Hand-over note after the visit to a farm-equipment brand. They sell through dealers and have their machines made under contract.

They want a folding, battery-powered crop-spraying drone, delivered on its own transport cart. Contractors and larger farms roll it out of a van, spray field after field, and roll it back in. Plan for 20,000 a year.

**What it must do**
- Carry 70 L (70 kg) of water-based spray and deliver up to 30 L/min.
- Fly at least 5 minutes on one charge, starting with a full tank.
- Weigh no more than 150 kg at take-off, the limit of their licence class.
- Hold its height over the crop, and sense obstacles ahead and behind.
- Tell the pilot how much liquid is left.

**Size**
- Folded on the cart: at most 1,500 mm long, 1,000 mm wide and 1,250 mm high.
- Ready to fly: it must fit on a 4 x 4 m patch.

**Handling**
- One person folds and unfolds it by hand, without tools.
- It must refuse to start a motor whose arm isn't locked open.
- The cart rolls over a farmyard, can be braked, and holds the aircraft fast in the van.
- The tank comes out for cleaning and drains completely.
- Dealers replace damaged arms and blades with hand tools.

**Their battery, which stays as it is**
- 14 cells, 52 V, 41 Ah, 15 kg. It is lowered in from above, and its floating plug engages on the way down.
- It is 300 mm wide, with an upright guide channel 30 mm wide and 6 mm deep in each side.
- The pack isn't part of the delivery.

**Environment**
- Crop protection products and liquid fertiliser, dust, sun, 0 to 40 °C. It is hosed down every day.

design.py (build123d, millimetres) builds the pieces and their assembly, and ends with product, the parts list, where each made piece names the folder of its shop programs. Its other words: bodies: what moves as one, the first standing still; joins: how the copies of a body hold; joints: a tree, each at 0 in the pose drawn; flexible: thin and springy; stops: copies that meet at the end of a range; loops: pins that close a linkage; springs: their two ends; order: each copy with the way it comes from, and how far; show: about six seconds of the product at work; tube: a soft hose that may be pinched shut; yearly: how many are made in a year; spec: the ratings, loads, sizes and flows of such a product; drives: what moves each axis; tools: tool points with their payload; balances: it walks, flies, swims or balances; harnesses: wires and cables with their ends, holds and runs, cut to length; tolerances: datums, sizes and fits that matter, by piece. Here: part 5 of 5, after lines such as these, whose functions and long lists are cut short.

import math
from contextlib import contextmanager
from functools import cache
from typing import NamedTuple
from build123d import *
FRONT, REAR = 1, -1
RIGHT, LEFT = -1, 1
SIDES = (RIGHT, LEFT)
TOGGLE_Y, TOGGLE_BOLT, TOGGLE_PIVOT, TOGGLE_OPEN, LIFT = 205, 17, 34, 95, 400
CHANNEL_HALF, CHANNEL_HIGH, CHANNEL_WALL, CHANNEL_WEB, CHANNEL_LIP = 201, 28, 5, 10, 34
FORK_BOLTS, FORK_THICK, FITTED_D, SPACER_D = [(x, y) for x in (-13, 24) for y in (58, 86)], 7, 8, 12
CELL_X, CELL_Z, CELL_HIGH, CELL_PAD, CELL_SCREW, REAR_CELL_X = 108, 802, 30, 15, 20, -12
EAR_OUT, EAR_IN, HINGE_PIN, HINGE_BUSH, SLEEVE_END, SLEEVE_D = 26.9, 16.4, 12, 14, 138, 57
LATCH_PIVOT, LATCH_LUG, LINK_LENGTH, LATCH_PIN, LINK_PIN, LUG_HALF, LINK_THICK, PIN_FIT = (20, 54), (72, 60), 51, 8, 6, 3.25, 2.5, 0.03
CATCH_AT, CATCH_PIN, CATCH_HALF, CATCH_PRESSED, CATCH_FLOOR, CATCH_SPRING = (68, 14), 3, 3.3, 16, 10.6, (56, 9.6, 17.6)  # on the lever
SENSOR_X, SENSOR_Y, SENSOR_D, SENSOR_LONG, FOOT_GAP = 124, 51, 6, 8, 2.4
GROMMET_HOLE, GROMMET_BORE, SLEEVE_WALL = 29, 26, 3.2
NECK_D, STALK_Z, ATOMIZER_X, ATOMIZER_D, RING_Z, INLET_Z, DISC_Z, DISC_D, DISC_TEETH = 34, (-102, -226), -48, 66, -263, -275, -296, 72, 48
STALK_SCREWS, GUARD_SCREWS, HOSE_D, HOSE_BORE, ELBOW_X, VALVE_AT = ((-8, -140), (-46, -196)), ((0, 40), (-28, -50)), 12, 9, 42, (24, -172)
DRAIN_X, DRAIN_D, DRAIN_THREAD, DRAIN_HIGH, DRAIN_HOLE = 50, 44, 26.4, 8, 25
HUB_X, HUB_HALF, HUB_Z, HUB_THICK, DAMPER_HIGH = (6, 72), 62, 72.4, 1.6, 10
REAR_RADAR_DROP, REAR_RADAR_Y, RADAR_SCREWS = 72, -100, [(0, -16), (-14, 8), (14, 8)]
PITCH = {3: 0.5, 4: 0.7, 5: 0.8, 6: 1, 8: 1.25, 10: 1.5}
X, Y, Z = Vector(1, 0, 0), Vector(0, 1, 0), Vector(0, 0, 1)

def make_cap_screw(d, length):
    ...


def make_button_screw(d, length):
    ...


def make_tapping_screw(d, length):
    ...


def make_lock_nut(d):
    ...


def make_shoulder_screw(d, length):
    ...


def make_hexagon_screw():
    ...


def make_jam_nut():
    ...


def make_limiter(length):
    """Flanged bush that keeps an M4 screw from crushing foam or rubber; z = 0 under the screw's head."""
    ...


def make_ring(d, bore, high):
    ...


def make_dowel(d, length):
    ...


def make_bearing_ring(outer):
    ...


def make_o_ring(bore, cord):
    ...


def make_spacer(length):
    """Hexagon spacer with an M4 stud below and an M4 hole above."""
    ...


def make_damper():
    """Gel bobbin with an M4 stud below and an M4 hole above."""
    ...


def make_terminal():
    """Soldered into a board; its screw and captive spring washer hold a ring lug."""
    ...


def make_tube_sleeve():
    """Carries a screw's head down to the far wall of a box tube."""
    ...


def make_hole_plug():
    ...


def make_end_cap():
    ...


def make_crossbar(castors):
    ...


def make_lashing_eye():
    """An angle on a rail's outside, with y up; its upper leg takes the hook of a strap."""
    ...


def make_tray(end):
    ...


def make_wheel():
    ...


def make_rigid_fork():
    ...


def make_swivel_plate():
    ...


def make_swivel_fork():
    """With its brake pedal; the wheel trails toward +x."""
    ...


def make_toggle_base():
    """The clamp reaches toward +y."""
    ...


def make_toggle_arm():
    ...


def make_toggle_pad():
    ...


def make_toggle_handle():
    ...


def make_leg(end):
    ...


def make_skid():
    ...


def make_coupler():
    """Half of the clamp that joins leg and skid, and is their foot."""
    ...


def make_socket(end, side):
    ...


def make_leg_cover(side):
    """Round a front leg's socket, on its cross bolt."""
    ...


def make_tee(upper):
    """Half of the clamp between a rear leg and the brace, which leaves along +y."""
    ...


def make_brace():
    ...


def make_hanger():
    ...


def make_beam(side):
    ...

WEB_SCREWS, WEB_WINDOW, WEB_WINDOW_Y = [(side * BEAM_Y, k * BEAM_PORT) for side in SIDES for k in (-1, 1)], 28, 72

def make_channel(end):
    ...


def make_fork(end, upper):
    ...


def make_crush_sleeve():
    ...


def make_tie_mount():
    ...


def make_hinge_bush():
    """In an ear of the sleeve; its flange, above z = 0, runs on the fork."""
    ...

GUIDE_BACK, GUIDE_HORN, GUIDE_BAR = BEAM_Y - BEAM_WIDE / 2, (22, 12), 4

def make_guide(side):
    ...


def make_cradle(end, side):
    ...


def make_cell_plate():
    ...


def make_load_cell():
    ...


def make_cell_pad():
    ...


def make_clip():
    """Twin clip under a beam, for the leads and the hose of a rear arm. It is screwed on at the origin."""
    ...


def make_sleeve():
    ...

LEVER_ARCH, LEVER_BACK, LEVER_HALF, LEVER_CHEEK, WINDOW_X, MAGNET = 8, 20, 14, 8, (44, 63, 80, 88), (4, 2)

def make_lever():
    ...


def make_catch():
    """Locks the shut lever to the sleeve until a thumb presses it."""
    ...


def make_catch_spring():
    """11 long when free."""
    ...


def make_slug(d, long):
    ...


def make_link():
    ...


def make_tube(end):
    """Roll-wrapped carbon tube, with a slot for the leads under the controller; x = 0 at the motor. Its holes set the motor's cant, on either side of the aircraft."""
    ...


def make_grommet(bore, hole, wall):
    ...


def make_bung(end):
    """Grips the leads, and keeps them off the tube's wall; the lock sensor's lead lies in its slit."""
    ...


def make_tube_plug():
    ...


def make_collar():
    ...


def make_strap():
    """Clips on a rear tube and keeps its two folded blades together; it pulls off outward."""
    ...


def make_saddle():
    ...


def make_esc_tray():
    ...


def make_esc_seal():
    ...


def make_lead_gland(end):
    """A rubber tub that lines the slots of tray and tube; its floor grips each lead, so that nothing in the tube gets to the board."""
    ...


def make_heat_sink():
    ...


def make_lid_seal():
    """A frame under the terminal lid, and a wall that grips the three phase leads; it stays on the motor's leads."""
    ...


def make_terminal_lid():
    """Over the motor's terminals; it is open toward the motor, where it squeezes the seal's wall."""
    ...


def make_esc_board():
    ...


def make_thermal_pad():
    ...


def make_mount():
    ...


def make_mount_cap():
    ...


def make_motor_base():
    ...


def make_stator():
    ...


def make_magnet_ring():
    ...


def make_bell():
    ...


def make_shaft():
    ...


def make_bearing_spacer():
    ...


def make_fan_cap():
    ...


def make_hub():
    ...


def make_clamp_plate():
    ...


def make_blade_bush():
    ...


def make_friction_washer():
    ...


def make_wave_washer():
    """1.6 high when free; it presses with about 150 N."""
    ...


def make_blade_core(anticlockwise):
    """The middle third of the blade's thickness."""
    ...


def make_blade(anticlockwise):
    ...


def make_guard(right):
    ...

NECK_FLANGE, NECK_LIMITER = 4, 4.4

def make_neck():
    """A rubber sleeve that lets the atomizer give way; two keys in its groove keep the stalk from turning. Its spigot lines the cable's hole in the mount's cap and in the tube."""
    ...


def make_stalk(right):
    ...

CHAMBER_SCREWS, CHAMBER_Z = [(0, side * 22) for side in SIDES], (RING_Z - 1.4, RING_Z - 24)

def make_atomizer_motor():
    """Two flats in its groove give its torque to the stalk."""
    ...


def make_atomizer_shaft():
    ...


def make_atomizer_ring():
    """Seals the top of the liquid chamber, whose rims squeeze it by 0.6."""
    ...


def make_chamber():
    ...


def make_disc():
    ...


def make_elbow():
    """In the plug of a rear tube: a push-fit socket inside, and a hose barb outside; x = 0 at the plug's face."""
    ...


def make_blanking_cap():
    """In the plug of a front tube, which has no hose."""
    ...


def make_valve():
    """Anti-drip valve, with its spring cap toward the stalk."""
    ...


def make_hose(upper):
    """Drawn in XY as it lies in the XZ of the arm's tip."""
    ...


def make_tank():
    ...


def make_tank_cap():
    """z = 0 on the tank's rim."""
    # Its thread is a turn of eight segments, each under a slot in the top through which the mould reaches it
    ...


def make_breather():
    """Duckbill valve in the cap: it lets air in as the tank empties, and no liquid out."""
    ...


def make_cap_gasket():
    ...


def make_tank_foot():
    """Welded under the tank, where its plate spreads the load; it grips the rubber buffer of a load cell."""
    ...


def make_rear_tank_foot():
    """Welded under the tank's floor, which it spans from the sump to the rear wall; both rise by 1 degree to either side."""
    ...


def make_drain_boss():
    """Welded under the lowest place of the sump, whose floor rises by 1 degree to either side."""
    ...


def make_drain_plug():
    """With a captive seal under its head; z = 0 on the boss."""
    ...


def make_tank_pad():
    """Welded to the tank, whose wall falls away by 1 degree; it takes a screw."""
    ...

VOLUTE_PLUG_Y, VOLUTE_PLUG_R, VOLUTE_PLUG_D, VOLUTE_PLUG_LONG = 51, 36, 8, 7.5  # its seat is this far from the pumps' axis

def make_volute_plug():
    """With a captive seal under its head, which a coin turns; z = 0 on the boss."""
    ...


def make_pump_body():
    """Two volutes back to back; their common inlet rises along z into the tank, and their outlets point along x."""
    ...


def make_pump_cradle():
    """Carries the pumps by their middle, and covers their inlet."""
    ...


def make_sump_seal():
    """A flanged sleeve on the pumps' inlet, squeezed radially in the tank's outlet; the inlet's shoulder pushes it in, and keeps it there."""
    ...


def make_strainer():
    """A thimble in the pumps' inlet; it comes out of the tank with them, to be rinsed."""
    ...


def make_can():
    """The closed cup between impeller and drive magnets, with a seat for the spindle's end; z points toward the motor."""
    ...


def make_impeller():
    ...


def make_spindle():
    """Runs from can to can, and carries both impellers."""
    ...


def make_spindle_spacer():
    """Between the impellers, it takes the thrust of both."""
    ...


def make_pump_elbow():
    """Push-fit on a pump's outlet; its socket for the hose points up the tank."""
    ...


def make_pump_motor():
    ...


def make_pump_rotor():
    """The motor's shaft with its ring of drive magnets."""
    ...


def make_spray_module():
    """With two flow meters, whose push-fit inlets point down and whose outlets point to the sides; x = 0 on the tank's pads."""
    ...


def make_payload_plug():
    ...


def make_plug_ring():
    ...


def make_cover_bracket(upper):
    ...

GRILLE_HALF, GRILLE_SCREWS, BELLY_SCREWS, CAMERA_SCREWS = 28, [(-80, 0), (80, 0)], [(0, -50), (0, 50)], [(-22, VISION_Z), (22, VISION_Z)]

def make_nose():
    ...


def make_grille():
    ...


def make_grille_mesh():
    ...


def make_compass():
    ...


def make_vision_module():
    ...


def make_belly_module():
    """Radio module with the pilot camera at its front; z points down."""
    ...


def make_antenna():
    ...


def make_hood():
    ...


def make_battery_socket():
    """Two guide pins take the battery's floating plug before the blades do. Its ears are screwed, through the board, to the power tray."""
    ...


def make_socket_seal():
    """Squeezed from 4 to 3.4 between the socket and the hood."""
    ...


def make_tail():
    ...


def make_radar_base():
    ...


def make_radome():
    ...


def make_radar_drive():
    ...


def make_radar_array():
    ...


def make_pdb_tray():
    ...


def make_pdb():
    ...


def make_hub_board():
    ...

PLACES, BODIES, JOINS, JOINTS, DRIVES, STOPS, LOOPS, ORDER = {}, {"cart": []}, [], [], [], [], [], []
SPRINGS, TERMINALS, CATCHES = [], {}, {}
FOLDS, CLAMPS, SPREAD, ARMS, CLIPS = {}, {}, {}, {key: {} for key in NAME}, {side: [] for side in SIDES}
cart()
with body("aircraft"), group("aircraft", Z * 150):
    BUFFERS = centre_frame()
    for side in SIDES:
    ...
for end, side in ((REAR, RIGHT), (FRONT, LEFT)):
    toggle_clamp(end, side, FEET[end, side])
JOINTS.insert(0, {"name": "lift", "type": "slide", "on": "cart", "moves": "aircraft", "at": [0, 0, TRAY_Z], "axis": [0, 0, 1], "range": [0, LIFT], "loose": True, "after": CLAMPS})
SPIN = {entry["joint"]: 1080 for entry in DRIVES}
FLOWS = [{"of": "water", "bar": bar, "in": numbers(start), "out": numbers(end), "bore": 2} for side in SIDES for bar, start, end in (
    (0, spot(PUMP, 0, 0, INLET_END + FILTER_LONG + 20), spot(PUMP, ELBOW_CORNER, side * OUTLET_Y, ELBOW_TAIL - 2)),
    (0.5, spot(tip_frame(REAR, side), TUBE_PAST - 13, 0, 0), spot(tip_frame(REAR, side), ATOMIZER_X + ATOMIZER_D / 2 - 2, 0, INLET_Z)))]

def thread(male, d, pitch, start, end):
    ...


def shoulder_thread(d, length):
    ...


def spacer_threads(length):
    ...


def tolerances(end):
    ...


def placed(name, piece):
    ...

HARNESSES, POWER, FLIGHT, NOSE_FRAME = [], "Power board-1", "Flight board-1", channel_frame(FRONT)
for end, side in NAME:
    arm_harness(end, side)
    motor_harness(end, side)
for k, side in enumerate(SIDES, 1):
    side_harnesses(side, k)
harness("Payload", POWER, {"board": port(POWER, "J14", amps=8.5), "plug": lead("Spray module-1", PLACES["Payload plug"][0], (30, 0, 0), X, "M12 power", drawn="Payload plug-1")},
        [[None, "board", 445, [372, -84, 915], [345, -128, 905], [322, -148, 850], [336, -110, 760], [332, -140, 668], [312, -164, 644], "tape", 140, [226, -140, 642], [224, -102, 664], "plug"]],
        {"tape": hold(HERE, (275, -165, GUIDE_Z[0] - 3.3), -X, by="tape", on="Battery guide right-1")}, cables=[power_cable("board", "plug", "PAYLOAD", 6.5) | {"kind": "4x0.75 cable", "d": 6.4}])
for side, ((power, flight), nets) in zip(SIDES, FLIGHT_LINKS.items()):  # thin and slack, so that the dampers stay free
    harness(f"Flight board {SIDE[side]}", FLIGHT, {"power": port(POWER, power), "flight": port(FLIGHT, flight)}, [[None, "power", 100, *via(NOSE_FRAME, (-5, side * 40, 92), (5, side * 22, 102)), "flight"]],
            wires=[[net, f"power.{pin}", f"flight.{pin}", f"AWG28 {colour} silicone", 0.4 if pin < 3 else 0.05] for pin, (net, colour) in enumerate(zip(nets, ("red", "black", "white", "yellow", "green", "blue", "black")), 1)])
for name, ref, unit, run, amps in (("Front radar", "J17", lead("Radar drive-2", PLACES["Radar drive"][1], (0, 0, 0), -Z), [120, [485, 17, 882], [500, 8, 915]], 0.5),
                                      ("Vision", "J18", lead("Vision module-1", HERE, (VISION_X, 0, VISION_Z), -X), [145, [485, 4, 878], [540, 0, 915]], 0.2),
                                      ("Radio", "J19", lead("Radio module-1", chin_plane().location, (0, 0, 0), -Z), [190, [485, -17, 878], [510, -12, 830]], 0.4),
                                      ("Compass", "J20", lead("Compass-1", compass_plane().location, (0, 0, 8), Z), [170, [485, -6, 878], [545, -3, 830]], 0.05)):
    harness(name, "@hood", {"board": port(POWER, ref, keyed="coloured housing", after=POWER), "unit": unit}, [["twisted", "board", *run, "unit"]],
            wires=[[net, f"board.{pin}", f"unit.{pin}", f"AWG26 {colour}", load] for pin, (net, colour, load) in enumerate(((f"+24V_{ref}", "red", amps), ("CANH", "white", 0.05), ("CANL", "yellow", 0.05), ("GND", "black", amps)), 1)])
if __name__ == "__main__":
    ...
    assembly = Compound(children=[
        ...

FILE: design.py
        *placed("Lashing eye", make_lashing_eye()),  # Lashing eye
        *placed("Crossbar", make_crossbar(False)),  # Crossbar
        *placed("Castor bar", make_crossbar(True)),  # Castor bar
        *placed("Front tray", make_tray(FRONT)),  # Front tray
        *placed("Rear tray", make_tray(REAR)),  # Rear tray
        *placed("Front leg", make_leg(FRONT)),  # Front leg
        *placed("Rear leg", make_leg(REAR)),  # Rear leg
        *placed("Skid", make_skid()),  # Skid
        *placed("Coupler half", make_coupler()),  # Coupler half
        *placed("Front leg socket right", make_socket(FRONT, RIGHT)),  # Front leg socket right
        *placed("Front leg socket left", make_socket(FRONT, LEFT)),  # Front leg socket left
        *placed("Rear leg socket right", make_socket(REAR, RIGHT)),  # Rear leg socket right
        *placed("Rear leg socket left", make_socket(REAR, LEFT)),  # Rear leg socket left
        *placed("Tee A", make_tee(True)),  # Tee A
        *placed("Tee B", make_tee(False)),  # Tee B
        *placed("Brace", make_brace()),  # Brace
        *placed("Radar hanger", make_hanger()),  # Radar hanger
        *placed("Beam right", make_beam(RIGHT)),  # Beam right
        *placed("Beam left", make_beam(LEFT)),  # Beam left
        *placed("Front crossmember", make_channel(FRONT)),  # Front crossmember
        *placed("Rear crossmember", make_channel(REAR)),  # Rear crossmember
        *placed("Front fork A", make_fork(FRONT, True)),  # Front fork A
        *placed("Front fork B", make_fork(FRONT, False)),  # Front fork B
        *placed("Rear fork A", make_fork(REAR, True)),  # Rear fork A
        *placed("Rear fork B", make_fork(REAR, False)),  # Rear fork B
        *placed("Crush sleeve", make_crush_sleeve()),  # Crush sleeve
        *placed("Tube sleeve", make_tube_sleeve()),  # Tube sleeve
        *placed("Cover bracket", make_cover_bracket(True)),  # Cover bracket
        *placed("Lower bracket", make_cover_bracket(False)),  # Lower bracket
        *placed("Battery guide right", make_guide(RIGHT)),  # Battery guide right
        *placed("Battery guide left", make_guide(LEFT)),  # Battery guide left
        *placed("Front cradle right", make_cradle(FRONT, RIGHT)),  # Front cradle right
        *placed("Front cradle left", make_cradle(FRONT, LEFT)),  # Front cradle left
        *placed("Rear cradle right", make_cradle(REAR, RIGHT)),  # Rear cradle right
        *placed("Rear cradle left", make_cradle(REAR, LEFT)),  # Rear cradle left
        *placed("Cell plate", make_cell_plate()),  # Cell plate
        *placed("Leg cover right", make_leg_cover(RIGHT)),  # Leg cover right
        *placed("Leg cover left", make_leg_cover(LEFT)),  # Leg cover left
        *placed("Arm sleeve", make_sleeve()),  # Arm sleeve
        *placed("Latch lever", make_lever()),  # Latch lever
        *placed("Latch link", make_link()),  # Latch link
        *placed("Latch catch", make_catch()),  # Latch catch
        *placed("Tube plug", make_tube_plug()),  # Tube plug
        *placed("Collar", make_collar()),  # Collar
        *placed("Blade strap", make_strap()),  # Blade strap
        *placed("Controller saddle", make_saddle()),  # Controller saddle
        *placed("Controller tray", make_esc_tray()),  # Controller tray
        *placed("Heat sink", make_heat_sink()),  # Heat sink
        *placed("Controller seal", make_esc_seal()),  # Controller seal
        *placed("Front lead gland", make_lead_gland(FRONT)),  # Front lead gland
        *placed("Rear lead gland", make_lead_gland(REAR)),  # Rear lead gland
        *placed("Terminal seal", make_lid_seal()),  # Terminal seal
        *placed("Terminal lid", make_terminal_lid()),  # Terminal lid
        *placed("Controller board", make_esc_board()),  # Controller board
        *placed("Motor mount", make_mount()),  # Motor mount
        *placed("Mount cap", make_mount_cap()),  # Mount cap
        *placed("Motor base", make_motor_base()),  # Motor base
        *placed("Bell", make_bell()),  # Bell
        *placed("Bearing spacer", make_bearing_spacer()),  # Bearing spacer
        *placed("Motor shaft", make_shaft()),  # Motor shaft
        *placed("Fan cap", make_fan_cap()),  # Fan cap
        *placed("Hub", make_hub()),  # Hub
        *placed("Clamp plate", make_clamp_plate()),  # Clamp plate
        *placed("Blade bush", make_blade_bush()),  # Blade bush
        *placed("Blade core anticlockwise", make_blade_core(True)),  # Blade core anticlockwise
        *placed("Blade core clockwise", make_blade_core(False)),  # Blade core clockwise
        *placed("Blade anticlockwise", make_blade(True)),  # Blade anticlockwise
        *placed("Blade clockwise", make_blade(False)),  # Blade clockwise
        *placed("Guard right", make_guard(True)),  # Guard right
        *placed("Guard left", make_guard(False)),  # Guard left
        *placed("Atomizer neck", make_neck()),  # Atomizer neck
        *placed("Stalk right", make_stalk(True)),  # Stalk right
        *placed("Stalk left", make_stalk(False)),  # Stalk left
        *placed("Atomizer ring", make_atomizer_ring()),  # Atomizer ring
        *placed("Atomizer chamber", make_chamber()),  # Atomizer chamber
        *placed("Atomizer disc", make_disc()),  # Atomizer disc
        *placed("Tank", make_tank()),  # Tank
        *placed("Tank cap", make_tank_cap()),  # Tank cap
        *placed("Cap gasket", make_cap_gasket()),  # Cap gasket
        *placed("Tank foot", make_tank_foot()),  # Tank foot
        *placed("Rear tank foot", make_rear_tank_foot()),  # Rear tank foot
        *placed("Tank pad", make_tank_pad()),  # Tank pad
        *placed("Pump body", make_pump_body()),  # Pump body
        *placed("Pump cradle", make_pump_cradle()),  # Pump cradle
        *placed("Sump seal", make_sump_seal()),  # Sump seal
        *placed("Strainer", make_strainer()),  # Strainer
        *placed("Pump spindle", make_spindle()),  # Pump spindle
        *placed("Spindle spacer", make_spindle_spacer()),  # Spindle spacer
        *placed("Pump can", make_can()),  # Pump can
        *placed("Impeller", make_impeller()),  # Impeller
        *placed("Nose", make_nose()),  # Nose
        *placed("Hood", make_hood()),  # Hood
        *placed("Tail", make_tail()),  # Tail
        *placed("Grille", make_grille()),  # Grille
        *placed("Radar base", make_radar_base()),  # Radar base
        *placed("Radome", make_radome()),  # Radome
        *placed("Power tray", make_pdb_tray()),  # Power tray
        *placed("Socket seal", make_socket_seal()),  # Socket seal
        *placed("Power board", make_pdb()),  # Power board
        *placed("Flight board", make_hub_board()),  # Flight board
        *placed("Hole plug", make_hole_plug()),  # Hole plug
        *placed("End cap", make_end_cap()),  # End cap
        *placed("Rigid fork", make_rigid_fork()),  # Rigid fork
        *placed("Rigid wheel", make_wheel()),  # Rigid wheel
        *placed("Swivel plate", make_swivel_plate()),  # Swivel plate
        *placed("Swivel fork", make_swivel_fork()),  # Swivel fork
        *placed("Swivel wheel", make_wheel()),  # Swivel wheel
        *placed("Toggle base", make_toggle_base()),  # Toggle base
        *placed("Toggle arm", make_toggle_arm()),  # Toggle arm
        *placed("Toggle pad", make_toggle_pad()),  # Toggle pad
        *placed("Toggle handle", make_toggle_handle()),  # Toggle handle
        *placed("Tie mount", make_tie_mount()),  # Tie mount
        *placed("Clip", make_clip()),  # Clip
        *placed("Impeller magnet", make_ring(25, 11, 16)),  # Impeller magnet
        *placed("Latch pin", make_dowel(LATCH_PIN, 70)),  # Latch pin
        *placed("Hinge bush", make_hinge_bush()),  # Hinge bush
        *placed("Hinge pin", make_shoulder_screw(HINGE_PIN, 70)),  # Hinge pin
        *placed("Fitted bolt", make_shoulder_screw(FITTED_D, 70)),  # Fitted bolt
        *placed("Catch spring", make_catch_spring()),  # Catch spring
        *placed("Latch magnet", make_slug(*MAGNET)),  # Latch magnet
        *placed("Lock sensor", make_slug(SENSOR_D, SENSOR_LONG)),  # Lock sensor
        *placed("Load cell", make_load_cell()),  # Load cell
        *placed("Load cell buffer", make_cell_pad()),  # Load cell buffer
        *placed("Front arm tube", make_tube(FRONT)),  # Front arm tube
        *placed("Rear arm tube", make_tube(REAR)),  # Rear arm tube
        *placed("Arm grommet", make_grommet(GROMMET_BORE, GROMMET_HOLE, SLEEVE_WALL)),  # Arm grommet
        *placed("Front bung", make_bung(FRONT)),  # Front bung
        *placed("Rear bung", make_bung(REAR)),  # Rear bung
        *placed("Frame grommet", make_grommet(WEB_WINDOW - 4, WEB_WINDOW, CHANNEL_WEB)),  # Frame grommet
        *placed("Thermal pad", make_thermal_pad()),  # Thermal pad
        *placed("Stator", make_stator()),  # Stator
        *placed("Magnet ring", make_magnet_ring()),  # Magnet ring
        *placed("Shaft washer", make_ring(22, 8.4, 2)),  # Shaft washer
        *placed("Friction washer", make_friction_washer()),  # Friction washer
        *placed("Atomizer motor", make_atomizer_motor()),  # Atomizer motor
        *placed("Atomizer shaft", make_atomizer_shaft()),  # Atomizer shaft
        *placed("Neck limiter", make_limiter(NECK_LIMITER)),  # Neck limiter
        *placed("Short limiter", make_limiter(7)),  # Short limiter
        *placed("Long limiter", make_limiter(16)),  # Long limiter
        *placed("Pump elbow", make_pump_elbow()),  # Pump elbow
        *placed("Breather valve", make_breather()),  # Breather valve
        *placed("Hose clamp", make_ring(HOSE_D + 0.8, HOSE_D - 0.4, 5)),  # Hose clamp
        *placed("Hose elbow", make_elbow()),  # Hose elbow
        *placed("Blanking cap", make_blanking_cap()),  # Blanking cap
        *placed("Drain boss", make_drain_boss()),  # Drain boss
        *placed("Drain plug", make_drain_plug()),  # Drain plug
        *placed("Volute plug", make_volute_plug()),  # Volute plug
        *placed("Drip valve", make_valve()),  # Drip valve
        *placed("Upper hose", make_hose(True)),  # Upper hose
        *placed("Lower hose", make_hose(False)),  # Lower hose
        *placed("Pump motor", make_pump_motor()),  # Pump motor
        *placed("Pump rotor", make_pump_rotor()),  # Pump rotor
        *placed("Spray module", make_spray_module()),  # Spray module
        *placed("Payload plug", make_payload_plug()),  # Payload plug
        *placed("Plug ring", make_plug_ring()),  # Plug ring
        *placed("Vision module", make_vision_module()),  # Vision module
        *placed("Radio module", make_belly_module()),  # Radio module
        *placed("Antenna", make_antenna()),  # Antenna
        *placed("Battery socket", make_battery_socket()),  # Battery socket
        *placed("Power terminal", make_terminal()),  # Power terminal
        *placed("Board damper", make_damper()),  # Board damper
        *placed("Compass", make_compass()),  # Compass
        *placed("Grille mesh", make_grille_mesh()),  # Grille mesh
        *placed("Radar drive", make_radar_drive()),  # Radar drive
        *placed("Radar array", make_radar_array()),  # Radar array
        *placed("Short spacer", make_spacer(12)),  # Short spacer
        *placed("Long spacer", make_spacer(20)),  # Long spacer
        *placed("Bearing outer ring", make_bearing_ring(True)),  # Bearing outer ring
        *placed("Bearing inner ring", make_bearing_ring(False)),  # Bearing inner ring
        *placed("Link pin", make_shoulder_screw(LINK_PIN, 12)),  # Link pin
        *placed("Catch pin", make_dowel(CATCH_PIN, 2 * LEVER_CHEEK)),  # Catch pin
        *placed("Guide bar", make_dowel(GUIDE_BAR, 70)),  # Guide bar
        *placed("Stop screw", make_hexagon_screw()),  # Stop screw
        *placed("Jam nut M5", make_jam_nut()),  # Jam nut M5
        *placed("Washer M8", make_ring(16, 8.4, 1.6)),  # Washer M8
        *placed("Washer M10", make_ring(20, 10.5, 2)),  # Washer M10
        *placed("Wave washer", make_wave_washer()),  # Wave washer
        *placed("Pump insert", make_ring(4, 3, -4)),  # Pump insert
        *placed("Hood insert", make_ring(4, 3, -4)),  # Hood insert
        *placed("Pump seal", make_o_ring(56, 2)),  # Pump seal
        *placed("Button screw M3x6", make_button_screw(3, 6)),  # Button screw M3x6
        *placed("Button screw M4x6", make_button_screw(4, 6)),  # Button screw M4x6
        *placed("Button screw M4x8", make_button_screw(4, 8)),  # Button screw M4x8
        *placed("Button screw M4x10", make_button_screw(4, 10)),  # Button screw M4x10
        *placed("Button screw M4x12", make_button_screw(4, 12)),  # Button screw M4x12
        *placed("Button screw M5x8", make_button_screw(5, 8)),  # Button screw M5x8
        *placed("Button screw M6x8", make_button_screw(6, 8)),  # Button screw M6x8
        *placed("Button screw M6x12", make_button_screw(6, 12)),  # Button screw M6x12
        *placed("Button screw M6x20", make_button_screw(6, 20)),  # Button screw M6x20
        *placed("Button screw M6x30", make_button_screw(6, 30)),  # Button screw M6x30
        *placed("Button screw M6x35", make_button_screw(6, 35)),  # Button screw M6x35
        *placed("Button screw M8x16", make_button_screw(8, 16)),  # Button screw M8x16
        *placed("Cap screw M3x6", make_cap_screw(3, 6)),  # Cap screw M3x6
        *placed("Cap screw M3x8", make_cap_screw(3, 8)),  # Cap screw M3x8
        *placed("Cap screw M3x12", make_cap_screw(3, 12)),  # Cap screw M3x12
        *placed("Cap screw M3x16", make_cap_screw(3, 16)),  # Cap screw M3x16
        *placed("Cap screw M3x35", make_cap_screw(3, 35)),  # Cap screw M3x35
        *placed("Cap screw M4x10", make_cap_screw(4, 10)),  # Cap screw M4x10
        *placed("Cap screw M4x30", make_cap_screw(4, 30)),  # Cap screw M4x30
        *placed("Cap screw M4x35", make_cap_screw(4, 35)),  # Cap screw M4x35
        *placed("Cap screw M4x40", make_cap_screw(4, 40)),  # Cap screw M4x40
        *placed("Cap screw M4x60", make_cap_screw(4, 60)),  # Cap screw M4x60
        *placed("Cap screw M5x8", make_cap_screw(5, 8)),  # Cap screw M5x8
        *placed("Cap screw M5x45", make_cap_screw(5, 45)),  # Cap screw M5x45
        *placed("Cap screw M6x25", make_cap_screw(6, 25)),  # Cap screw M6x25
        *placed("Cap screw M6x75", make_cap_screw(6, 75)),  # Cap screw M6x75
        *placed("Cap screw M8x25", make_cap_screw(8, 25)),  # Cap screw M8x25
        *placed("Cap screw M8x35", make_cap_screw(8, 35)),  # Cap screw M8x35
        *placed("Lock nut M3", make_lock_nut(3)),  # Lock nut M3
        *placed("Lock nut M4", make_lock_nut(4)),  # Lock nut M4
        *placed("Lock nut M5", make_lock_nut(5)),  # Lock nut M5
        *placed("Lock nut M6", make_lock_nut(6)),  # Lock nut M6
        *placed("Lock nut M10", make_lock_nut(10)),  # Lock nut M10
        *placed("Tapping screw 3.5x16", make_tapping_screw(3.5, 16)),  # Tapping screw 3.5x16
        *placed("Tapping screw 4.2x13", make_tapping_screw(4.2, 13)),  # Tapping screw 4.2x13
    ])

product = {
    "name": "Folding spray drone on its transport cart",
    "yearly": 20000,
    "pieces": {
        "Rail": {"folder": "rail", "material": "aluminium 6063-T6", "finish": "aluminium"},
        "Ledge right": {"folder": "ledge_right", "material": "aluminium 6063-T6", "finish": "aluminium"},
        "Ledge left": {"folder": "ledge_left", "material": "aluminium 6063-T6", "finish": "aluminium"},
        "Cleat": {"folder": "cleat", "material": "aluminium 6061-T6", "finish": "aluminium"},
        "Lashing eye": {"folder": "lashing_eye", "material": "aluminium 6061-T6", "finish": "aluminium"},
        "Crossbar": {"folder": "crossbar", "material": "aluminium 6063-T6", "finish": "aluminium"},
        "Castor bar": {"folder": "castor_bar", "material": "aluminium 6063-T6", "finish": "aluminium"},
        "Front tray": {"folder": "front_tray", "material": "aluminium 6063-T6", "finish": "aluminium"},
        "Rear tray": {"folder": "rear_tray", "material": "aluminium 6063-T6", "finish": "aluminium"},
        "Front leg": {"folder": "front_leg", "material": "aluminium 6061-T6", "finish": "black paint"},
        "Rear leg": {"folder": "rear_leg", "material": "aluminium 6061-T6", "finish": "black paint"},
        "Skid": {"folder": "skid", "material": "aluminium 6061-T6", "finish": "black paint"},
        "Coupler half": {"folder": "coupler_half", "material": "PA6-GF30", "finish": "black plastic"},
        "Front leg socket right": {"folder": "front_leg_socket_right", "material": "aluminium A380", "finish": "black paint"},
        "Front leg socket left": {"folder": "front_leg_socket_left", "material": "aluminium A380", "finish": "black paint"},
        "Rear leg socket right": {"folder": "rear_leg_socket_right", "material": "aluminium A380", "finish": "black paint"},
        "Rear leg socket left": {"folder": "rear_leg_socket_left", "material": "aluminium A380", "finish": "black paint"},
        "Tee A": {"folder": "tee_a", "material": "PA6-GF30", "finish": "black plastic"},
        "Tee B": {"folder": "tee_b", "material": "PA6-GF30", "finish": "black plastic"},
        "Brace": {"folder": "brace", "material": "aluminium 6061-T6", "finish": "black paint"},
        "Radar hanger": {"folder": "radar_hanger", "material": "PA6-GF30", "finish": "black plastic"},
        "Beam right": {"folder": "beam_right", "material": "aluminium 6063-T6", "finish": "black paint"},
        "Beam left": {"folder": "beam_left", "material": "aluminium 6063-T6", "finish": "black paint"},
        "Front crossmember": {"folder": "front_crossmember", "material": "aluminium 6061-T6", "finish": "black paint"},
        "Rear crossmember": {"folder": "rear_crossmember", "material": "aluminium 6061-T6", "finish": "black paint"},
        "Front fork A": {"folder": "front_fork_a", "material": "aluminium A380", "finish": "black paint"},
        "Front fork B": {"folder": "front_fork_b", "material": "aluminium A380", "finish": "black paint"},
        "Rear fork A": {"folder": "rear_fork_a", "material": "aluminium A380", "finish": "black paint"},
        "Rear fork B": {"folder": "rear_fork_b", "material": "aluminium A380", "finish": "black paint"},
        "Crush sleeve": {"folder": "crush_sleeve", "material": "aluminium 6061-T6", "finish": "aluminium"},
        "Tube sleeve": {"folder": "tube_sleeve", "material": "aluminium 6061-T6", "finish": "aluminium"},
        "Cover bracket": {"folder": "cover_bracket", "material": "aluminium 6063-T6", "finish": "aluminium"},
        "Lower bracket": {"folder": "lower_bracket", "material": "aluminium 6063-T6", "finish": "aluminium"},
        "Battery guide right": {"folder": "battery_guide_right", "material": "PA6-GF30", "finish": "black plastic"},
        "Battery guide left": {"folder": "battery_guide_left", "material": "PA6-GF30", "finish": "black plastic"},
        "Front cradle right": {"folder": "front_cradle_right", "material": "PA6-GF30", "finish": "black plastic"},
        "Front cradle left": {"folder": "front_cradle_left", "material": "PA6-GF30", "finish": "black plastic"},
        "Rear cradle right": {"folder": "rear_cradle_right", "material": "PA6-GF30", "finish": "black plastic"},
        "Rear cradle left": {"folder": "rear_cradle_left", "material": "PA6-GF30", "finish": "black plastic"},
        "Cell plate": {"folder": "cell_plate", "material": "aluminium 5052-H32", "finish": "black paint"},
        "Leg cover right": {"folder": "leg_cover_right", "material": "PA6-GF30", "finish": "black plastic"},
        "Leg cover left": {"folder": "leg_cover_left", "material": "PA6-GF30", "finish": "black plastic"},
        "Arm sleeve": {"folder": "arm_sleeve", "material": "aluminium A380", "finish": "black paint"},
        "Latch lever": {"folder": "latch_lever", "material": "aluminium A380", "finish": "black paint"},
        "Latch link": {"folder": "latch_link", "material": "stainless steel 304", "finish": "stainless steel"},
        "Latch catch": {"folder": "latch_catch", "material": "sintered stainless steel", "finish": "stainless steel"},
        "Tube plug": {"folder": "tube_plug", "material": "rubber EPDM", "finish": "black rubber"},

        "Collar": {"folder": "collar", "material": "TPU", "finish": "black rubber"},
        "Blade strap": {"folder": "blade_strap", "material": "rubber EPDM", "finish": "#2a2826 rubber"},
        "Controller saddle": {"folder": "controller_saddle", "material": "PA6-GF30", "finish": "black plastic"},
        "Controller tray": {"folder": "controller_tray", "material": "PA6-GF30", "finish": "black plastic"},
        "Heat sink": {"folder": "heat_sink", "material": "aluminium A380", "finish": "black paint"},
        "Controller seal": {"folder": "controller_seal", "material": "rubber EPDM", "finish": "black rubber"},
        "Front lead gland": {"folder": "front_lead_gland", "material": "rubber EPDM", "finish": "black rubber"},
        "Rear lead gland": {"folder": "rear_lead_gland", "material": "rubber EPDM", "finish": "black rubber"},
        "Terminal seal": {"folder": "terminal_seal", "material": "rubber EPDM", "finish": "black rubber"},
        "Terminal lid": {"folder": "terminal_lid", "material": "PA6-GF30", "finish": "black plastic"},
        "Controller board": {"folder": "controller_board", "material": "FR4", "finish": "green"},
        "Motor mount": {"folder": "motor_mount", "material": "aluminium A380", "finish": "aluminium"},
        "Mount cap": {"folder": "mount_cap", "material": "aluminium A380", "finish": "black paint"},
        "Motor base": {"folder": "motor_base", "material": "aluminium A380", "finish": "black paint"},
        "Bell": {"folder": "bell", "material": "aluminium A380", "finish": "black paint"},
        "Bearing spacer": {"folder": "bearing_spacer", "material": "aluminium 6061-T6", "finish": "aluminium"},
        "Motor shaft": {"folder": "motor_shaft", "material": "stainless steel 303", "finish": "stainless steel"},
        "Fan cap": {"folder": "fan_cap", "material": "PA6-GF30", "finish": "black plastic"},
        "Hub": {"folder": "hub", "material": "aluminium 6061-T6", "finish": "black paint"},
        "Clamp plate": {"folder": "clamp_plate", "material": "aluminium 6061-T6", "finish": "aluminium"},
        "Blade bush": {"folder": "blade_bush", "material": "stainless steel 304", "finish": "stainless steel"},
        "Blade core anticlockwise": {"folder": "blade_core_anticlockwise", "material": "PA6-CF30", "finish": "#2e2e30 plastic"},
        "Blade core clockwise": {"folder": "blade_core_clockwise", "material": "PA6-CF30", "finish": "#2e2e30 plastic"},
        "Blade anticlockwise": {"folder": "blade_anticlockwise", "material": "PA6-CF30", "finish": "#2e2e30 plastic"},
        "Blade clockwise": {"folder": "blade_clockwise", "material": "PA6-CF30", "finish": "#2e2e30 plastic"},
        "Guard right": {"folder": "guard_right", "material": "foam", "finish": "#1e1c1b rubber"},
        "Guard left": {"folder": "guard_left", "material": "foam", "finish": "#1e1c1b rubber"},
        "Atomizer neck": {"folder": "atomizer_neck", "material": "rubber EPDM", "finish": "black rubber"},
        "Stalk right": {"folder": "stalk_right", "material": "PA6-GF30", "finish": "black plastic"},
        "Stalk left": {"folder": "stalk_left", "material": "PA6-GF30", "finish": "black plastic"},
        "Atomizer ring": {"folder": "atomizer_ring", "material": "rubber EPDM", "finish": "#f26a1b rubber"},
        "Atomizer chamber": {"folder": "atomizer_chamber", "material": "PP-GF30", "finish": "black plastic"},
        "Atomizer disc": {"folder": "atomizer_disc", "material": "PPS-GF40", "finish": "black plastic"},
        "Tank": {"folder": "tank", "material": "HDPE", "finish": "#e9e4e0 plastic"},
        "Tank cap": {"folder": "tank_cap", "material": "PP", "finish": "#55565a plastic"},
        "Cap gasket": {"folder": "cap_gasket", "material": "rubber EPDM", "finish": "black rubber"},
        "Tank foot": {"folder": "tank_foot", "material": "HDPE", "finish": "#e9e4e0 plastic"},
        "Rear tank foot": {"folder": "rear_tank_foot", "material": "HDPE", "finish": "#e9e4e0 plastic"},
        "Tank pad": {"folder": "tank_pad", "material": "HDPE", "finish": "#e9e4e0 plastic"},
        "Pump body": {"folder": "pump_body", "material": "PP-GF30", "finish": "black plastic"},
        "Pump cradle": {"folder": "pump_cradle", "material": "PP-GF30", "finish": "black plastic"},
        "Sump seal": {"folder": "sump_seal", "material": "rubber EPDM", "finish": "black rubber"},
        "Pump spindle": {"folder": "pump_spindle", "material": "stainless steel 316", "finish": "stainless steel"},
        "Spindle spacer": {"folder": "spindle_spacer", "material": "stainless steel 316", "finish": "stainless steel"},
        "Pump can": {"folder": "pump_can", "material": "PPS-GF40", "finish": "black plastic"},
        "Impeller": {"folder": "impeller", "material": "PPS-GF40", "finish": "black plastic"},
        "Nose": {"folder": "nose", "material": "ASA", "finish": "#a9abb0 plastic"},
        "Hood": {"folder": "hood", "material": "ASA", "finish": "#a9abb0 plastic"},
        "Tail": {"folder": "tail", "material": "ASA", "finish": "#a9abb0 plastic"},
        "Grille": {"folder": "grille", "material": "ASA", "finish": "black plastic"},
        "Radar base": {"folder": "radar_base", "material": "ASA", "finish": "#8d9096 plastic"},
        "Radome": {"folder": "radome", "material": "ASA", "finish": "#a9abb0 plastic"},
        "Power tray": {"folder": "power_tray", "material": "aluminium A380", "finish": "black paint"},
        "Socket seal": {"folder": "socket_seal", "material": "rubber EPDM", "finish": "black rubber"},
        "Power board": {"folder": "power_board", "material": "FR4", "finish": "black plastic"},
        "Flight board": {"folder": "flight_board", "material": "FR4", "finish": "green"},
        "Hole plug": {"bought": "EPDM blanking plug 16, for 2 mm wall", "material": "rubber", "finish": "black rubber", "grams": 1},
        "End cap": {"bought": "ribbed rubber tube insert 60 x 20", "material": "rubber", "finish": "#b9bbbd rubber", "grams": 5},
        "Rigid fork": {"bought": "rigid castor 125 x 32, 100 kg", "material": "steel", "finish": "#55585c paint", "grams": 380},
        "Rigid wheel": {"bought": "rigid castor 125 x 32, 100 kg", "material": "PP", "finish": "#3a3a3c rubber", "grams": 330},
        "Swivel plate": {"bought": "swivel castor 125 x 32 with brake, 100 kg", "material": "steel", "finish": "#55585c paint", "grams": 300},
        "Swivel fork": {"bought": "swivel castor 125 x 32 with brake, 100 kg", "material": "steel", "finish": "#55585c paint", "grams": 470},
        "Swivel wheel": {"bought": "swivel castor 125 x 32 with brake, 100 kg", "material": "PP", "finish": "#3a3a3c rubber", "grams": 330},
        "Toggle base": {"bought": "vertical toggle clamp 100 kg, self-locking", "material": "steel", "finish": "zinc steel", "grams": 80},
        "Toggle arm": {"bought": "vertical toggle clamp 100 kg, self-locking", "material": "steel", "finish": "zinc steel", "grams": 70},
        "Toggle pad": {"bought": "vertical toggle clamp 100 kg, self-locking", "material": "rubber", "finish": "black rubber", "grams": 4},
        "Toggle handle": {"bought": "vertical toggle clamp 100 kg, self-locking", "material": "PVC", "finish": "#c0281e plastic", "grams": 12},
        "Tie mount": {"bought": "self-adhesive cable tie mount 20 x 20", "material": "PA6", "finish": "black plastic", "grams": 1},
        "Clip": {"bought": "twin cable and hose clip 17 + 12", "material": "PA6", "finish": "black plastic", "grams": 6},
        "Impeller magnet": {"bought": "ring magnet 25 x 11 x 16, NdFeB, 6 poles, encapsulated", "material": "magnet", "finish": "black plastic", "grams": 46},
        "Latch pin": {"bought": "hardened dowel pin ISO 8734, 8 m6 x 70, martensitic stainless", "material": "stainless steel", "finish": "stainless steel", "grams": 27},
        "Hinge bush": {"bought": "flanged plain bush 12 x 14 x 12, bronze with PTFE", "material": "bronze", "finish": "bronze", "grams": 5},
        "Hinge pin": {"bought": "shoulder screw ISO 7379, 12 x 70, M10, class 12.9, zinc flake", "material": "steel", "finish": "zinc steel", "grams": 87, "threads": shoulder_thread(HINGE_PIN, 70)},
        "Fitted bolt": {"bought": "shoulder screw ISO 7379, 8 x 70, M6, class 12.9, zinc flake", "material": "steel", "finish": "zinc steel", "grams": 35, "threads": shoulder_thread(FITTED_D, 70)},
        "Catch spring": {"bought": "compression spring 0.5 x 5 x 11, 7 coils", "material": "stainless steel", "finish": "stainless steel", "grams": 0.2},
        "Latch magnet": {"bought": "disc magnet 4 x 2, NdFeB, epoxy coated", "material": "magnet", "finish": "black plastic", "grams": 0.2},
        "Lock sensor": {"bought": "Hall switch 6 x 8, 3.3 V, potted, with lead", "material": "PA6", "finish": "black plastic", "grams": 1},
        "Load cell": {"bought": "load cell 100 kg with rubber buffer and CAN output, 24 V", "material": "aluminium", "finish": "black paint", "grams": 120, "threads": [thread(False, 4, 0.7, (x, side * 16, CELL_HIGH / 2), (x, side * 6, CELL_HIGH / 2)) for x in (-10, 10) for side in SIDES]},
        "Load cell buffer": {"bought": "load cell 100 kg with rubber buffer and CAN output, 24 V", "material": "rubber", "finish": "black rubber", "grams": 10},
        "Front arm tube": {"bought": "carbon fibre tube 50 x 2 x 733, slotted and drilled", "material": "carbon fibre", "finish": "#262628 plastic", "grams": 345},
        "Rear arm tube": {"bought": "carbon fibre tube 50 x 2 x 837, slotted and drilled", "material": "carbon fibre", "finish": "#262628 plastic", "grams": 390},
        "Arm grommet": {"bought": "rubber grommet 29 x 26", "material": "rubber", "finish": "black rubber", "grams": 3},
        "Front bung": {"bought": "slit foam pipe sleeve 16 x 47, 20 long", "material": "foam", "finish": "black rubber", "grams": 2},
        "Rear bung": {"bought": "slit foam pipe sleeve 20 x 47, 20 long", "material": "foam", "finish": "black rubber", "grams": 2},
        "Frame grommet": {"bought": "rubber grommet 28 x 24", "material": "rubber", "finish": "black rubber", "grams": 3},
        "Thermal pad": {"bought": "self-adhesive soft gap pad 1.5 mm, 6 W/mK, die-cut", "material": "silicone", "finish": "#7f8c9a rubber", "grams": 11},
        "Stator": {"bought": "frameless outrunner motor kit 155 x 16, 36 slots, 42 poles, 65 rpm/V, 52 V 5 kW", "material": "steel", "finish": "copper", "grams": 1050},
        "Magnet ring": {"bought": "frameless outrunner motor kit 155 x 16, 36 slots, 42 poles, 65 rpm/V, 52 V 5 kW", "material": "steel", "finish": "#a7a5a6 paint", "grams": 520},
        "Shaft washer": {"bought": "washer 8.4 x 22 x 2", "material": "stainless steel", "finish": "stainless steel", "grams": 5},
        "Friction washer": {"bought": "PTFE friction washer 12 x 42 x 1", "material": "PTFE", "finish": "white plastic", "grams": 3},
        "Atomizer motor": {"bought": "brushless atomizer motor with driver, 52 V 200 W, IP67", "material": "aluminium", "finish": "black paint", "grams": 300, "threads": [thread(False, 3, 0.5, (x, y, RING_Z + 2), (x, y, RING_Z + 12)) for x, y in CHAMBER_SCREWS]},
        "Atomizer shaft": {"bought": "brushless atomizer motor with driver, 52 V 200 W, IP67", "material": "stainless steel", "finish": "stainless steel", "grams": 16, "threads": [thread(False, 3, 0.5, Z * DISC_Z, Z * (DISC_Z + 10))]},
        "Neck limiter": {"bought": "flanged compression limiter M4 x 4.4", "material": "brass", "finish": "brass", "grams": 1},
        "Short limiter": {"bought": "flanged compression limiter M4 x 7", "material": "brass", "finish": "brass", "grams": 1},
        "Long limiter": {"bought": "flanged compression limiter M4 x 16", "material": "brass", "finish": "brass", "grams": 2},
        "Pump elbow": {"bought": "push-fit reducing elbow 10 x 12 mm", "material": "POM", "finish": "black plastic", "grams": 10},
        "Breather valve": {"bought": "duckbill breather valve for a 12 mm hole", "material": "rubber", "finish": "black rubber", "grams": 2},
        "Hose clamp": {"bought": "stepless band clamp 11.6 x 5", "material": "stainless steel", "finish": "stainless steel", "grams": 1},
        "Hose elbow": {"bought": "push-fit elbow 12 mm with hose barb 9 mm", "material": "POM", "finish": "black plastic", "grams": 9},
        "Blanking cap": {"bought": "blanking cap 18", "material": "PP", "finish": "black plastic", "grams": 1},
        "Strainer": {"bought": "suction filter thimble 24 x 80, 50 mesh", "material": "PP", "finish": "black plastic", "grams": 8},
        "Drain boss": {"bought": "weld-on tank boss G 3/4", "material": "HDPE", "finish": "#e9e4e0 plastic", "grams": 5, "threads": [thread(False, DRAIN_THREAD, 1.814, Z * -DRAIN_HIGH, Z * 0)]},
        "Drain plug": {"bought": "drain plug G 3/4 with captive seal", "material": "PP", "finish": "black plastic", "grams": 11, "threads": [thread(True, DRAIN_THREAD, 1.814, Z * 0, Z * (DRAIN_HIGH - 0.5))]},
        "Volute plug": {"bought": "drain plug M8 with captive seal", "material": "PP", "finish": "black plastic", "grams": 1, "threads": [thread(True, VOLUTE_PLUG_D, PITCH[VOLUTE_PLUG_D], Z * 0, Z * -VOLUTE_PLUG_LONG)]},
        "Drip valve": {"bought": "diaphragm anti-drip valve 9 mm, 0.3 bar", "material": "PP", "finish": "black plastic", "grams": 22},
        "Upper hose": {"bought": "PU hose 12 x 9", "material": "TPU", "finish": "#b7c4c4 plastic", "grams": 9, "flexible": True, "tube": HOSE_D},
        "Lower hose": {"bought": "PU hose 12 x 9, short", "material": "TPU", "finish": "#b7c4c4 plastic", "grams": 7, "flexible": True, "tube": HOSE_D},
        "Pump motor": {"bought": "brushless pump motor with driver and drive magnets, 52 V 150 W, IP67", "material": "aluminium", "finish": "black paint", "grams": 330},
        "Pump rotor": {"bought": "brushless pump motor with driver and drive magnets, 52 V 150 W, IP67", "material": "steel", "finish": "steel", "grams": 110},
        "Spray module": {"bought": "spray control module with two electromagnetic flow meters, 52 V, IP67", "material": "PP", "finish": "black plastic", "grams": 420},
        "Payload plug": {"bought": "circular plug 52 V 20 A with locking ring, IP67", "material": "PA6", "finish": "black plastic", "grams": 20},
        "Plug ring": {"bought": "circular plug 52 V 20 A with locking ring, IP67", "material": "PA6", "finish": "#f26a1b plastic", "grams": 6},
        "Vision module": {"bought": "binocular vision module, 24 V 5 W", "material": "aluminium", "finish": "black plastic", "grams": 70, "threads": [thread(False, 3, 0.5, (0, y, 0), (6, y, 0)) for y, _ in CAMERA_SCREWS]},
        "Radio module": {"bought": "radio link with pilot camera, 24 V 10 W", "material": "aluminium", "finish": "black plastic", "grams": 240},
        "Antenna": {"bought": "RTK helix antenna", "material": "ASA", "finish": "#a9abb0 plastic", "grams": 45},
        "Battery socket": {"bought": "blade battery connector with guide pins, 10 + 4 contacts, 60 V 500 A", "material": "PA6", "finish": "black plastic", "grams": 140},
        "Power terminal": {"bought": "solder-in screw terminal M5, 12 x 12, 160 A, with captive screw", "material": "brass", "finish": "zinc steel", "grams": 14},
        "Board damper": {"bought": "silicone gel damper 10 x 10, M4, 0.3 N/mm", "material": "silicone", "finish": "#7f8c9a rubber", "grams": 3, "threads": [thread(True, 4, 0.7, Z * 0, Z * -6), thread(False, 4, 0.7, Z * DAMPER_HIGH, Z * 4.8)]},
        "Compass": {"bought": "three-axis compass with CAN output, 24 V, potted, self-adhesive", "material": "PA6", "finish": "black plastic", "grams": 10},
        "Grille mesh": {"bought": "self-adhesive water-repellent vent mesh, die-cut", "material": "PA6", "finish": "black plastic", "grams": 1},
        "Radar drive": {"bought": "radar with brushless motor and rotating phased array, 24 V 12 W", "material": "aluminium", "finish": "black paint", "grams": 200, "threads": [thread(False, 4, 0.7, (x, y, 0), (x, y, 8)) for x, y in RADAR_SCREWS]},
        "Radar array": {"bought": "radar with brushless motor and rotating phased array, 24 V 12 W", "material": "aluminium", "finish": "green plastic", "grams": 180},
        "Short spacer": {"bought": "hexagon spacer M4 x 12, male and female", "material": "brass", "finish": "brass", "grams": 4, "threads": spacer_threads(12)},
        "Long spacer": {"bought": "hexagon spacer M4 x 20, male and female", "material": "brass", "finish": "brass", "grams": 7, "threads": spacer_threads(20)},
        "Bearing outer ring": {"bought": "BEARING 6003"},
        "Bearing inner ring": {"bought": "BEARING 6003"},
        "Link pin": {"bought": "shoulder screw ISO 7379, 6 x 12, M5, class 12.9, zinc flake", "material": "steel", "finish": "zinc steel", "grams": 7, "threads": shoulder_thread(LINK_PIN, 12)},
        "Catch pin": {"bought": "ISO2338 3x16"},
        "Guide bar": {"bought": "parallel pin 4 x 70, stainless", "material": "stainless steel", "finish": "stainless steel", "grams": 7},
        "Stop screw": {"bought": "ISO4017 M5x12"},
        "Jam nut M5": {"bought": "ISO4035 M5"},
        "Washer M8": {"bought": "ISO7089 M8"},
        "Washer M10": {"bought": "ISO7089 M10"},
        "Wave washer": {"bought": "wave spring washer 12.5 x 24 x 0.3, 1.6 high", "material": "stainless steel", "finish": "stainless steel", "grams": 1, "flexible": True},
        "Pump insert": {"bought": "INSERT M3x4"},
        "Hood insert": {"bought": "INSERT M3x4"},
        "Pump seal": {"bought": "ORING 56x2"},
        "Button screw M3x6": {"bought": "ISO7380 M3x6"},
        "Button screw M4x6": {"bought": "ISO7380 M4x6"},
        "Button screw M4x8": {"bought": "ISO7380 M4x8"},
        "Button screw M4x10": {"bought": "ISO7380 M4x10"},
        "Button screw M4x12": {"bought": "ISO7380 M4x12"},
        "Button screw M5x8": {"bought": "ISO7380 M5x8"},
        "Button screw M6x8": {"bought": "ISO7380 M6x8"},
        "Button screw M6x12": {"bought": "ISO7380 M6x12"},
        "Button screw M6x20": {"bought": "ISO7380 M6x20"},
        "Button screw M6x30": {"bought": "ISO7380 M6x30"},
        "Button screw M6x35": {"bought": "ISO7380 M6x35"},
        "Button screw M8x16": {"bought": "ISO7380 M8x16"},
        "Cap screw M3x6": {"bought": "ISO4762 M3x6"},
        "Cap screw M3x8": {"bought": "ISO4762 M3x8"},
        "Cap screw M3x12": {"bought": "ISO4762 M3x12"},
        "Cap screw M3x16": {"bought": "ISO4762 M3x16"},
        "Cap screw M3x35": {"bought": "ISO4762 M3x35"},
        "Cap screw M4x10": {"bought": "ISO4762 M4x10"},
        "Cap screw M4x30": {"bought": "ISO4762 M4x30"},
        "Cap screw M4x35": {"bought": "ISO4762 M4x35"},
        "Cap screw M4x40": {"bought": "ISO4762 M4x40"},
        "Cap screw M4x60": {"bought": "ISO4762 M4x60"},
        "Cap screw M5x8": {"bought": "ISO4762 M5x8"},
        "Cap screw M5x45": {"bought": "ISO4762 M5x45"},
        "Cap screw M6x25": {"bought": "ISO4762 M6x25"},
        "Cap screw M6x75": {"bought": "ISO4762 M6x75"},
        "Cap screw M8x25": {"bought": "ISO4762 M8x25"},
        "Cap screw M8x35": {"bought": "ISO4762 M8x35"},
        "Lock nut M3": {"bought": "ISO10511 M3"},
        "Lock nut M4": {"bought": "ISO10511 M4"},
        "Lock nut M5": {"bought": "ISO7040 M5"},
        "Lock nut M6": {"bought": "ISO7040 M6"},
        "Lock nut M10": {"bought": "ISO7040 M10"},
        "Tapping screw 3.5x16": {"bought": "TAPPING 3.5x16"},
        "Tapping screw 4.2x13": {"bought": "TAPPING 4.2x13"},
    },
    "tolerances": tolerances(FRONT) | tolerances(REAR),
    "bodies": BODIES,
    "joins": JOINS,
    "joints": JOINTS,
    "stops": STOPS,
    "loops": LOOPS,
    "springs": SPRINGS,
    "drives": DRIVES,
    "balances": True,  # in flight; on the ground it stands on its skids
    "tools": [{"on": TANK, "at": [-50, 0, 810], "payload_kg": 70}],  # the middle of 70 L of water
    "order": ORDER,
    "harnesses": HARNESSES,
    "show": [{"move": {**CLAMPS, **CATCHES}, "seconds": 0.5}, {"move": FOLDS, "seconds": 1.7}, {"move": dict.fromkeys(CATCHES, 0), "seconds": 0.3}, {"move": SPREAD, "seconds": 1},
             {"move": {**SPIN, "lift": LIFT}, "seconds": 3, "steady": True}],
    "spec": {"grams": 53000, "volts": 52, "flows": FLOWS},  # 41 kg of aircraft without its battery, and an estimated 12 kg of cart
}
